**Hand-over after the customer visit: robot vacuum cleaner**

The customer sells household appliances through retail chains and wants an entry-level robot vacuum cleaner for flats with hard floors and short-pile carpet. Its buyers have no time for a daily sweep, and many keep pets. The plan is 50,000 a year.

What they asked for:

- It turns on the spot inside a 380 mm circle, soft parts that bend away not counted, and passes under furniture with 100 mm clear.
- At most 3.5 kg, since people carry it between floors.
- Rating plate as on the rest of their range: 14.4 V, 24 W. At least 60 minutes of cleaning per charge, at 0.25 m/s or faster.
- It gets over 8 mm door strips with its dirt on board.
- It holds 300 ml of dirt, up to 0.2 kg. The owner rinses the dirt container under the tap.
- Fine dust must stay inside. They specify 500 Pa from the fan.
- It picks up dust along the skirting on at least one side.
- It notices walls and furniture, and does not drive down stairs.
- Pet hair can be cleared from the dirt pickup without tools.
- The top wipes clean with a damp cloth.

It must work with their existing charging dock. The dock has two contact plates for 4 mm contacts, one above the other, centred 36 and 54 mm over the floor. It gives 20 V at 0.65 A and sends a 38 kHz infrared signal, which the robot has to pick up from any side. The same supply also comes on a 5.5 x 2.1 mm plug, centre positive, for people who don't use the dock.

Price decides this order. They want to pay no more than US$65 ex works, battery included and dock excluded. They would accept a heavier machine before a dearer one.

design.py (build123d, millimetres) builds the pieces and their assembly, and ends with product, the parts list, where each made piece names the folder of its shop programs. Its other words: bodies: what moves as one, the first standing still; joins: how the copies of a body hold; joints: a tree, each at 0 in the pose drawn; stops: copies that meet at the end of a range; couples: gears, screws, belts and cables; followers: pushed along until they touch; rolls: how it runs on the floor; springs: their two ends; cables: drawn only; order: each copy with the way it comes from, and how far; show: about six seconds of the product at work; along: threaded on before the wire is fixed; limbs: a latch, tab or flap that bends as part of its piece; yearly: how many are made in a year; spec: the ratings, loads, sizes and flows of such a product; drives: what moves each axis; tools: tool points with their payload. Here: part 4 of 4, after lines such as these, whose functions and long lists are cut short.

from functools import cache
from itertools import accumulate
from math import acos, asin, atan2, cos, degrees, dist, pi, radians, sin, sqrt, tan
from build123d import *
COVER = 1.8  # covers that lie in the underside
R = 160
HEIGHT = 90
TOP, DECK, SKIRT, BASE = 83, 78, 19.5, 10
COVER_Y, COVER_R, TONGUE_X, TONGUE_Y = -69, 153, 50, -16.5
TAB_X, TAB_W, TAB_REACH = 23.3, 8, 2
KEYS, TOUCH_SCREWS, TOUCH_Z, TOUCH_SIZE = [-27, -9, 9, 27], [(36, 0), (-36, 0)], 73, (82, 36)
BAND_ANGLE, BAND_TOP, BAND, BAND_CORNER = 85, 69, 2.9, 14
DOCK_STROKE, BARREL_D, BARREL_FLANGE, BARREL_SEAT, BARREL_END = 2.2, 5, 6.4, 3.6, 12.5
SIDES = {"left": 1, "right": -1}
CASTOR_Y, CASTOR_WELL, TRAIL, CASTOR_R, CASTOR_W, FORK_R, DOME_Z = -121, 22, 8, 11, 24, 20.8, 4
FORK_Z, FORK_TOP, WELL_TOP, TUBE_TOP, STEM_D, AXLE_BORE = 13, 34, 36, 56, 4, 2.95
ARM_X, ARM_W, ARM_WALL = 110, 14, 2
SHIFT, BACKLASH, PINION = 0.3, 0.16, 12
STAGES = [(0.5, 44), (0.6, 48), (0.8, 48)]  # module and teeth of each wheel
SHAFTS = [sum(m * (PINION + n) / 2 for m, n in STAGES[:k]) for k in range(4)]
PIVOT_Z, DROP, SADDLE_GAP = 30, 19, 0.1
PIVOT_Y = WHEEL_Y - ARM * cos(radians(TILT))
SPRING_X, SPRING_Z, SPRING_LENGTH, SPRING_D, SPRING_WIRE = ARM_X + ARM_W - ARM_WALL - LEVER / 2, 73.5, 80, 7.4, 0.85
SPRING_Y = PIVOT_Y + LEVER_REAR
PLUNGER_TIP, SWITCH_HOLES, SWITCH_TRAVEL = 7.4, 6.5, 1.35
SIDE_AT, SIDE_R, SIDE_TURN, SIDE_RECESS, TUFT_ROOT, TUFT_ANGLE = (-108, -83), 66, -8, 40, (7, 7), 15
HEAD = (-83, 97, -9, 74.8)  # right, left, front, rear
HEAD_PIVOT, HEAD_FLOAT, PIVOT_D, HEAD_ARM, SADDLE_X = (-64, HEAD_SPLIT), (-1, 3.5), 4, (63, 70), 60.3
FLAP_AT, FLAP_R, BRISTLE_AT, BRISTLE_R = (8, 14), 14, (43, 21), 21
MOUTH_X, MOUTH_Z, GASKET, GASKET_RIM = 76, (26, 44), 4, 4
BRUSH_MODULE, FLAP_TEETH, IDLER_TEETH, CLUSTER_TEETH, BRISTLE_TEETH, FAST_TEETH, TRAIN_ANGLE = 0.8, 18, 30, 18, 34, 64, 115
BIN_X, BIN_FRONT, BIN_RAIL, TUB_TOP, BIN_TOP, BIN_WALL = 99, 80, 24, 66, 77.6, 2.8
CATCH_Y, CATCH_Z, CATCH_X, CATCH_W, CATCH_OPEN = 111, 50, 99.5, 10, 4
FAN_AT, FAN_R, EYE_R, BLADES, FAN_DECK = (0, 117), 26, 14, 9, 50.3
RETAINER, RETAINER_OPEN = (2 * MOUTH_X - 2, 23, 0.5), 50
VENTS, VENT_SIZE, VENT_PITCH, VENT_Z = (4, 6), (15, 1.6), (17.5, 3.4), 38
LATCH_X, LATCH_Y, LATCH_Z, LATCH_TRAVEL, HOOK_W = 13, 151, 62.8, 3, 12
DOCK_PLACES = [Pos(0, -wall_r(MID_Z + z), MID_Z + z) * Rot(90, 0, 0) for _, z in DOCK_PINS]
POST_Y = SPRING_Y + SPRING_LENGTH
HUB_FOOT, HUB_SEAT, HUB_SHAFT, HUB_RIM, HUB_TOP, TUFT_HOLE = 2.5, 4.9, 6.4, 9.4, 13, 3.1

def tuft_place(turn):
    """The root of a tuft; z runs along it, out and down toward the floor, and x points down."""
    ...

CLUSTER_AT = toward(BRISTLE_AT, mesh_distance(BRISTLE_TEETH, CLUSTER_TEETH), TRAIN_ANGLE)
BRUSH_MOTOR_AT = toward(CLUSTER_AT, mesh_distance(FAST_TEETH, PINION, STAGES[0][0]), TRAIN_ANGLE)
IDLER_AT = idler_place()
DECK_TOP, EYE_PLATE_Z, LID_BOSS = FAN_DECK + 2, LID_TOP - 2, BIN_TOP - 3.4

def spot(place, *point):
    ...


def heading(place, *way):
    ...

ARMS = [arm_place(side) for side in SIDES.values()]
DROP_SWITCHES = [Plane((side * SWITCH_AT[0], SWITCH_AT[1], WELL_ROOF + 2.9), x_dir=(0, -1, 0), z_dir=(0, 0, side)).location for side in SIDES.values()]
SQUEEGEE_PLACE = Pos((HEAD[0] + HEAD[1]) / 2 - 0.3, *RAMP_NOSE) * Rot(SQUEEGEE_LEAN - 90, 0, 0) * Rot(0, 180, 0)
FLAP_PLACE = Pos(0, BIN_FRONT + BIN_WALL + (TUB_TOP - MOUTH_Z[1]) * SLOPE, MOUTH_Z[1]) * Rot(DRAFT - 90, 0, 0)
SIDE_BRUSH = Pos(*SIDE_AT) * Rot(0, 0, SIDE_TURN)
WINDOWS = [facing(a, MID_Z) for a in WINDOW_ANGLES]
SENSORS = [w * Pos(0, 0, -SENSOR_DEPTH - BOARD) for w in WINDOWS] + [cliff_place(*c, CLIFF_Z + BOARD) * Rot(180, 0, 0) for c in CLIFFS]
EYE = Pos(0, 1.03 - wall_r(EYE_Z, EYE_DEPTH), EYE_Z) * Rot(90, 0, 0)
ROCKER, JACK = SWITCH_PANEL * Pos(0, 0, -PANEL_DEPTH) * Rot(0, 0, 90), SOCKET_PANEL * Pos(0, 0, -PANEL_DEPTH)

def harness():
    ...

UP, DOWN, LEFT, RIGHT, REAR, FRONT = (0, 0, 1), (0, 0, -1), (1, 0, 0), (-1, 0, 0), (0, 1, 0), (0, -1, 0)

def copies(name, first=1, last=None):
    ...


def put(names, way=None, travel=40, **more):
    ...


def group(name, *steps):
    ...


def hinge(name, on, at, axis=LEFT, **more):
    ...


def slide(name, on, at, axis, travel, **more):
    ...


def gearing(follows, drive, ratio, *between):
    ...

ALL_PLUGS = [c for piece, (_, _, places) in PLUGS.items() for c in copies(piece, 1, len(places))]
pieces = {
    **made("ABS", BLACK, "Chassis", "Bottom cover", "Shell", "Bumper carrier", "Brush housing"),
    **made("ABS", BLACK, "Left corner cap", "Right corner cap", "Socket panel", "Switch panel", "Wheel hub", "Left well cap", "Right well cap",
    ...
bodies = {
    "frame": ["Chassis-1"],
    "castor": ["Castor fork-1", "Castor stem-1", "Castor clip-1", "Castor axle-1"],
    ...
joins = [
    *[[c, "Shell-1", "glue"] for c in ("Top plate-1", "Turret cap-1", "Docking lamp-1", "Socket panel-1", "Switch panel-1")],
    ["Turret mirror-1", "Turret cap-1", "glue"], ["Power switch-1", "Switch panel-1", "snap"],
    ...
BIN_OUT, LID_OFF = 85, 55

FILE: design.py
joints = [
    hinge("castor", "frame", (0, CASTOR_Y, WELL_TOP), UP),
    hinge("castor roller", "castor", (0, CASTOR_Y + TRAIL, CASTOR_R)),
    hinge("side brush", "frame", (*SIDE_AT, HUB_TOP), UP),
    hinge("head", "frame", (0, *HEAD_PIVOT), range=list(HEAD_FLOAT), lifted=True, holds_by="load"),  # its weight keeps the rollers on the floor
    *[hinge(name, "head", (HEAD[0], *at)) for name, at in (("bristle roller", BRISTLE_AT), ("flap roller", FLAP_AT), ("cluster", CLUSTER_AT),
                                                           ("idler", IDLER_AT), ("brush rotor", BRUSH_MOTOR_AT))],
    slide("bin", "frame", (0, BIN_FRONT + 15, BIN_RAIL), REAR, BIN_OUT, comes_out=True, after={"latch": LATCH_TRAVEL}, holds_by=["Bin latch-1", "Shell-1"]),
    slide("lid", "bin", (0, CATCH_Y, TUB_TOP), UP, LID_OFF, comes_out=True, holds_by=["Bin body-1", "Bin tub-1"],
          after={"latch": LATCH_TRAVEL, "bin": BIN_OUT, "left catch": CATCH_OPEN, "right catch": CATCH_OPEN}),
    hinge("fan", "lid", (*FAN_AT, FAN_DECK), UP),
    slide("latch", "lid", (0, LATCH_Y, LATCH_Z), DOWN, LATCH_TRAVEL),
    *[slide(f"{name} dock pin", "frame", spot(place, 0, 0, -BAND), REAR, DOCK_STROKE) for name, place in zip(("upper", "lower"), DOCK_PLACES)],
]
limbs = [
    *[{"name": f"{hand} catch", "of": "Bin body-1", "at": [side * (CATCH_X + 1), CATCH_Y, TUB_TOP - 1], "axis": [0, -side, 0], "range": [0, CATCH_OPEN],
       "box": [[side * (CATCH_X + 1.3) - 3, CATCH_Y - CATCH_W / 2, CATCH_Z - 9], [side * (CATCH_X + 1.3) + 3, CATCH_Y + CATCH_W / 2, TUB_TOP - 1]]} for hand, side in SIDES.items()],
    {"name": "mouth flap", "of": "Mouth flap-1", "at": list(spot(FLAP_PLACE, 0, 0.5, RETAINER[2] / 2)), "axis": list(LEFT), "range": [0, RETAINER_OPEN],
     "box": [[-MOUTH_X, 0.5, -1], [MOUTH_X, RETAINER[1], 1]]},
]
stops = [{"joint": "latch", "at": 0, "between": ["Bin latch-1", "Fan cover-1"]}, {"joint": "latch", "at": LATCH_TRAVEL, "between": ["Bin latch-1", "Fan deck-1"]},
         *[{"joint": "head", "at": at, "between": ["Brush housing-1", other]} for at, other in zip(HEAD_FLOAT, ("Chassis-1", "Throat-1"))]]
couples = [
    gearing("cluster", "bristle roller", BRISTLE_TEETH / CLUSTER_TEETH, "Cluster gear-1", "Bristle gear-1"),
    gearing("brush rotor", "cluster", FAST_TEETH / PINION, "Brush pinion-1", "Cluster gear-1"),
    gearing("idler", "cluster", CLUSTER_TEETH / IDLER_TEETH, "Idler gear-1", "Cluster gear-1"),
    gearing("flap roller", "idler", IDLER_TEETH / FLAP_TEETH, "Flap gear-1", "Idler gear-1"),
]
springs = [{"copy": "Latch spring-1", "from": ["lid", [0, LATCH_Y, DECK_TOP]], "to": ["latch", [0, LATCH_Y, LATCH_Z]]}]
# Motor torque times ratio times 0.75 for spur stages and 0.4 for the worm.
drives = [
    {"joint": "bristle roller", "by": ["Brush motor-1", "Brush rotor-1"], "rated": 0.06, "peak": 0.35, "speed": 5000},
    {"joint": "side brush", "by": ["Side motor-1", "Side motor shaft-1"], "rated": 0.028, "peak": 0.2, "speed": 1200},
    {"joint": "fan", "by": ["Fan motor-1", "Fan rotor-1"], "rated": 0.005, "peak": 0.03, "speed": 72000},
]
wheel_groups, wheel_steps, followers = [], [], []

for k, (hand, side) in enumerate(SIDES.items(), 1):
    arm, wheel, case, cap = f"{hand} arm", f"{hand} wheel", f"{hand.title()} arm case-1", f"{hand.title()} well cap-1"
    own = lambda name, each=1: copies(name, (k - 1) * each + 1, k * each)
    one = lambda name: f"{name}-{k}"
    out, inward = (side, 0, 0), (-side, 0, 0)
    bodies |= {
        arm: [case, *map(one, ("Arm cover", "Axle bush", "Wheel motor", "Encoder board")), *own("Arm screw", 3), *own("Arm pin", 2), *own("Wheel motor screw", 2)],
        f"{hand} rotor": [*map(one, ("Wheel rotor", "Pinion", "Encoder disc"))],
        f"{hand} first gear": own("First gear"),
        f"{hand} second gear": own("Second gear"),
        wheel: [*map(one, ("Axle gear", "Wheel hub", "Tyre", "Wheel screw"))],
        f"{hand} plunger": own("Drop switch plunger"),
    }
    joins += [*[[c, case, "press"] for c in own("Arm pin", 2)], [one("Axle bush"), one("Arm cover"), "press"], [one("Encoder board"), one("Wheel motor"), "solder"],
              [one("Pinion"), one("Wheel rotor"), "press"], [one("Encoder disc"), one("Wheel rotor"), "press"], [one("Tyre"), one("Wheel hub"), "glue"]]
    train = [f"{hand} rotor", f"{hand} first gear", f"{hand} second gear", wheel]
    gears = [*map(one, ("Pinion", "First gear", "Second gear", "Axle gear"))]
    joints += [hinge(arm, "frame", (side * (ARM_X + ARM_W / 2), PIVOT_Y, PIVOT_Z), RIGHT, range=[0, DROP], lifted=True),
               *[hinge(name, arm, spot(ARMS[k - 1], x, 0, ARM_W / 2)) for name, x in zip(train, SHAFTS)],
               slide(f"{hand} plunger", "frame", spot(DROP_SWITCHES[k - 1], 2, 5, 0), out, SWITCH_TRAVEL)]
    followers += [{"joint": f"{hand} plunger", "between": [one("Drop switch plunger"), case], "toward": 1}]
    stops += [{"joint": arm, "at": at, "between": [case, cap]} for at in (0, DROP)]
    couples += [gearing(train[n], train[n + 1], STAGES[n][1] / PINION, gears[n], gears[n + 1]) for n in (2, 1, 0)]
    springs += [{"copy": one("Wheel spring"), "from": [arm, [side * SPRING_X, SPRING_Y, SPRING_Z]], "to": ["frame", [side * SPRING_X, POST_Y, SPRING_Z]]}]
    drives += [{"joint": wheel, "by": [one("Wheel motor"), one("Wheel rotor")], "rated": 0.15, "peak": 0.7, "speed": 510}]
    wheel_groups += [
        group(f"{hand} cover", put(one("Arm cover")), put(one("Axle bush"), out, 15)),
        group(f"{hand} tyre", put(one("Wheel hub")), put(one("Tyre"), out, 25)),
        group(f"{hand} module", put(case), put(own("Arm pin", 2), out, 20), put([one("Wheel motor"), one("Wheel rotor")], inward, 20),
              put(own("Wheel motor screw", 2), out, 20), put(one("Pinion"), out, 15), put(one("Encoder board"), inward, 10), put(one("Encoder disc"), inward, 10),
              put(one("First gear"), out, 20), put(one("Axle gear"), out, 20), put(one("Second gear"), out, 32), put(f"@{hand} cover", out, 25),
              put(own("Arm screw", 3), out, 15), put(f"@{hand} tyre", out, 25), put(one("Wheel screw"), out, 15)),
    ]
    wheel_steps += [put(f"@{hand} module", UP, 80), put(cap, UP, 60), put(own("Well screw", 2), UP, 60), put([one("Drop switch"), one("Drop switch plunger")], UP, 12),
                    put(one("Switch screw"), UP, 18), put(one("Wheel spring"), UP, 15)]

outward = lambda place: heading(place, 0, 0, 1)
behind = lambda place: heading(place, 0, 0, -1)
order = [
    group("castor roller", put("Castor roller-1"), put("Castor magnet-1", LEFT, 15)),
    group("castor", put("Castor fork-1"), put("Castor stem-1", UP, 15), put("@castor roller", DOWN, 25), put("Castor axle-1", LEFT, 36)),
    *wheel_groups,
    group("bristle roller", put("Roller shaft-1"), put("Bristle core-1", LEFT, 185), put("Bristle sleeve-1", LEFT, 170), put("Roller cap-1", LEFT, 12), put("Roller bush-1", LEFT, 10)),
    group("flap roller", put("Roller shaft-2"), put("Flap roller-1", LEFT, 185), put("Roller cap-2", LEFT, 12), put("Roller bush-2", LEFT, 10)),
    group("gear cover", put("Brush gear cover-1"), put(copies("Cover bush", 1, 2), LEFT, 10)),
    group("brush gearbox", put("Brush gear case-1"), put(copies("Case bush", 1, 2), RIGHT, 25), put(copies("Roller felt", 1, 2), LEFT, 10),
          put(copies("Case pin", 1, 2), RIGHT, 25), put(["Brush motor-1", "Brush rotor-1"], LEFT, 20),
          put(copies("Brush motor screw", 1, 2), RIGHT, 25), put("Brush pinion-1", RIGHT, 12), put(["Bristle gear-1", "Flap gear-1"], RIGHT, 25),
          put("Idler gear-1", RIGHT, 25), put("Cluster gear-1", RIGHT, 25), put("@gear cover", RIGHT, 15), put(copies("Gear cover screw", 1, 3), RIGHT, 15)),
    group("brush head", put("Brush housing-1"), put("@bristle roller", DOWN, 45), put("@flap roller", DOWN, 35), put("@brush gearbox", RIGHT, 50),
          put(copies("Case screw", 1, 2), RIGHT, 30)),
    group("guard", put("Brush guard-1"), put("Squeegee-1", outward(SQUEEGEE_PLACE), 10)),
    group("throat", put("Throat-1"), put("Mouth gasket-1", REAR, 10), put(copies("Contact leaf", 1, 2), UP, 15), put(copies("Leaf screw", 1, 2), UP, 20)),
    *[group(f"sensor {n}", put(f"Sensor board-{n}"), put(f"Sensor hood-{n}", outward(s), 8)) for n, s in enumerate(SENSORS, 1)],
    group("bumper", put("Bumper carrier-1"), *[put([f"Dock pin barrel-{n}", f"Dock pin-{n}"], FRONT, 20) for n in (1, 2)],
          put([*copies("Upper bump strip", 1, 2), *copies("Lower bump strip", 1, 2)], FRONT, 150), put("Bumper band-1", FRONT, 150),
          *[put(c, outward(w), 15) for c, w in zip(["Dock window-1", *copies("Window", 1, 4)], WINDOWS)],
          *[step for n, w in enumerate(WINDOWS, 1) for step in (put(f"@sensor {n}", behind(w), 12), put(copies("Sensor screw", 2 * n - 1, 2 * n), behind(w), 12))]),
    group("main board", put("Main board-1"), put(ALL_PLUGS, UP, 12)),
    group("battery", put("Battery-1"), put("Pull tab-1", DOWN, 10)),
    group("turret", put("Turret cap-1"), put("Turret mirror-1", DOWN, 15)),
    group("keys", put("Touch board-1"), put(copies("Touch electrode", 1, len(KEYS)), UP, 10)),
    group("socket", put("Socket panel-1"), put("Charge socket-1", outward(JACK), 25), put("Socket nut-1", behind(JACK), 15)),
    group("switch", put("Switch panel-1"), put("Power switch-1", outward(ROCKER), 28)),
    group("top", put("Shell-1"), put("Top plate-1", UP, 10), put("@turret", DOWN, 70), put("Docking lamp-1", behind(EYE), 8), put(["Turret board-1"], DOWN, 70),
          put("@keys", DOWN, 70), put(copies("Deck screw", 1, 4), DOWN, 70), put("@socket", outward(JACK), 30), put("@switch", outward(ROCKER), 30)),
    group("side brush", put("Side brush hub-1"), *[put(f"Tuft-{n + 1}", outward(SIDE_BRUSH * tuft_place(90 * n)), 10) for n in range(4)]),
    group("fan", put("Fan deck-1"), put(["Fan motor-1", "Fan rotor-1"], DOWN, 20), put(copies("Fan motor screw", 1, 2), UP, 20), put("Impeller-1", UP, 15)),
    group("eye plate", put("Eye plate-1"), put(copies("Contact pad", 1, 2), UP, 10), put(copies("Pad screw", 1, 2), UP, 15)),
    *[group(f"filter {n}", put(f"Filter frame-{n}"), put(f"Filter-{n}", UP, 12), put(f"Filter seal-{n}", UP, 12)) for n in (1, 2)],
    group("lid", put("Bin body-1"), put("@fan", UP, 65), put("@eye plate", UP, 25), put(copies("Fan deck screw", 1, 2), UP, 35), put("Latch spring-1", UP, 30),
          put("Bin latch-1", UP, 22), put("Fan cover-1", UP, 55), put(copies("Fan cover screw", 1, 4), UP, 15), put("@filter 1", DOWN, 50), put("@filter 2", DOWN, 50)),
    group("bin", put("Bin tub-1"), put("Mouth flap-1", REAR, 10), put("@lid", UP, LID_OFF)),

    put("Chassis-1"),
    put(copies("Floor lens", 1, 4), UP, 60), *[put(f"@sensor {n}", UP, 60) for n in range(6, 10)], put(copies("Sensor screw", 11, 18), UP, 60),
    put("Stem bush-1", DOWN, 35), put("Stem bush-2", UP, 15), put("@castor", DOWN, 55), put("Castor clip-1", RIGHT, 10), put("Castor sensor-1", UP, 30),
    put(["Side motor-1", "Side motor shaft-1", "Side brush ring-1"], UP, 70), put(copies("Side motor screw", 1, 2), UP, 55),
    *wheel_steps,
    put("@brush head", UP, 80), put(copies("Pivot cap", 1, 2), UP, 40), put(copies("Pivot screw", 1, 4), UP, 40),
    put("@throat", UP, 70), put(copies("Throat screw", 1, 2), UP, 60),
    put("@bumper", UP, 65), put(copies("Carrier screw", 1, 4), UP, 20),
    put("Terminal block-1", UP, 15), put(copies("Terminal screw", 1, 2), UP, 15),
    put("@main board", UP, 30), put(copies("Board screw", 1, 4), UP, 30),
    put("@bin", REAR, BIN_OUT), put("@top", UP, 70), put(copies("Shell screw", 1, 4), DOWN, 25),
    put(["Left corner cap-1", "Right corner cap-1"], DOWN, 15), put(copies("Corner screw", 1, 2), DOWN, 28),
    put("@battery", DOWN, 50),
    put("Bottom cover-1", turn={"at": [0, TONGUE_Y, BASE + COVER], "axis": LEFT, "angle": 5}, path=[[0, -TAB_REACH - 0.6, 0], [0, 0, -25]]),
    put(copies("Cover screw", 1, 2), DOWN, 20),
    put("Felt washer-1", DOWN, 12), put("@side brush", DOWN, 15),
    put("@guard", turn={"at": [HEAD[0] + 0.3, 0, BASE], "axis": REAR, "angle": 7}, path=[[3.5, 0, -0.4], [0, 0, -36]]),
]

product = {
    "name": "Xrobot robot vacuum cleaner",
    "yearly": 50000,
    "pieces": pieces,
    "bodies": bodies,
    "joins": joins,
    "joints": joints,
    "limbs": limbs,
    "stops": stops,
    "couples": couples,
    "followers": followers,
    "springs": springs,
    "drives": drives,
    "rolls": {"along": [0, -1, 0], "wheels": [["left wheel", "Tyre-1"], ["right wheel", "Tyre-2"], ["castor roller", "Castor roller-1"]]},
    "tools": [{"on": "Bin tub-1", "at": [0, 110, 30], "payload_kg": 0.2}],
    # Rails. Pack: 14.4 V, 1.7 A mean and 9.3 A with all motors stalled, from the terminal block through 10 A plugs, a 3 A resettable fuse and
    # the main switch to the motor drivers. Charge: 20 V, 0.65 A from the dock pins or the socket, each through a diode, then a 1 A fuse and a
    # step-down stage. Logic: 3.3 V, 0.15 A from a converter that the pack or the charge rail feeds, so that a flat or switched-off robot
    # charges; it stops at 11 V. The 12 V motors are pulsed at 83 %. Wheel motors: a DRV8870 each, held to 1.5 A, by a 5-core ribbon that also
    # carries the encoder's supply and pulses. Drop switches: two thin leads each to an input, on which the controller stops all motors.
    # Roller, fan and side brush motors: an AO3400A each with a shunt, by a red and a black lead; the fan's go through the leaves and pads.
    # Wall and floor sensors: a 3-core ribbon each to an analogue input, the castor's to a counter. Bump strips: two cores each, those of a side to one input. Docking
    # lamp: two thin leads from an output. Keys: 6 cores on I2C; turret: 3 of them, passed on. There is no stop button but the main switch.
    "cables": harness(),
    "order": order,
    "show": [
        {"move": {"fan": 720, "bristle roller": -240, "side brush": 120, "mouth flap": RETAINER_OPEN}, "seconds": 0.5},
        {"move": {"roll": 180, "head": 3, "fan": 2520, "bristle roller": -840, "side brush": 420}, "seconds": 1.2, "steady": True},
        {"move": {"roll": 300, "head": 0, "fan": 3600, "bristle roller": -1200, "side brush": 600}, "seconds": 0.8, "steady": True},
        {"move": {"roll": 280, "castor": 180, "fan": 4320, "bristle roller": -1440, "side brush": 720}, "seconds": 0.5},
        {"move": {"roll": 180, "fan": 5400, "bristle roller": -1800, "side brush": 900}, "seconds": 0.7, "steady": True},
        {"move": {"latch": LATCH_TRAVEL, "mouth flap": 0}, "seconds": 0.3},
        {"move": {"bin": BIN_OUT}, "seconds": 0.6},
        {"move": {"left catch": CATCH_OPEN, "right catch": CATCH_OPEN}, "seconds": 0.2},
        {"move": {"lid": LID_OFF}, "seconds": 0.5},
        {"move": {"lid": 0}, "seconds": 0.5},
        {"move": {"left catch": 0, "right catch": 0}, "seconds": 0.2},
        {"move": {"bin": 0}, "seconds": 0.6},
        {"move": {"latch": 0}, "seconds": 0.2},
    ],
    "spec": {"size": [2 * R, 2 * R, HEIGHT], "grams": 3100, "volts": 14.4, "watts": 24,
             "flows": [{"of": "air", "bar": 0.005, "in": [0, 68, 35], "out": [VENT_PITCH[0] / 2, R - 2, VENT_Z + VENT_PITCH[1] / 2]}]},
}
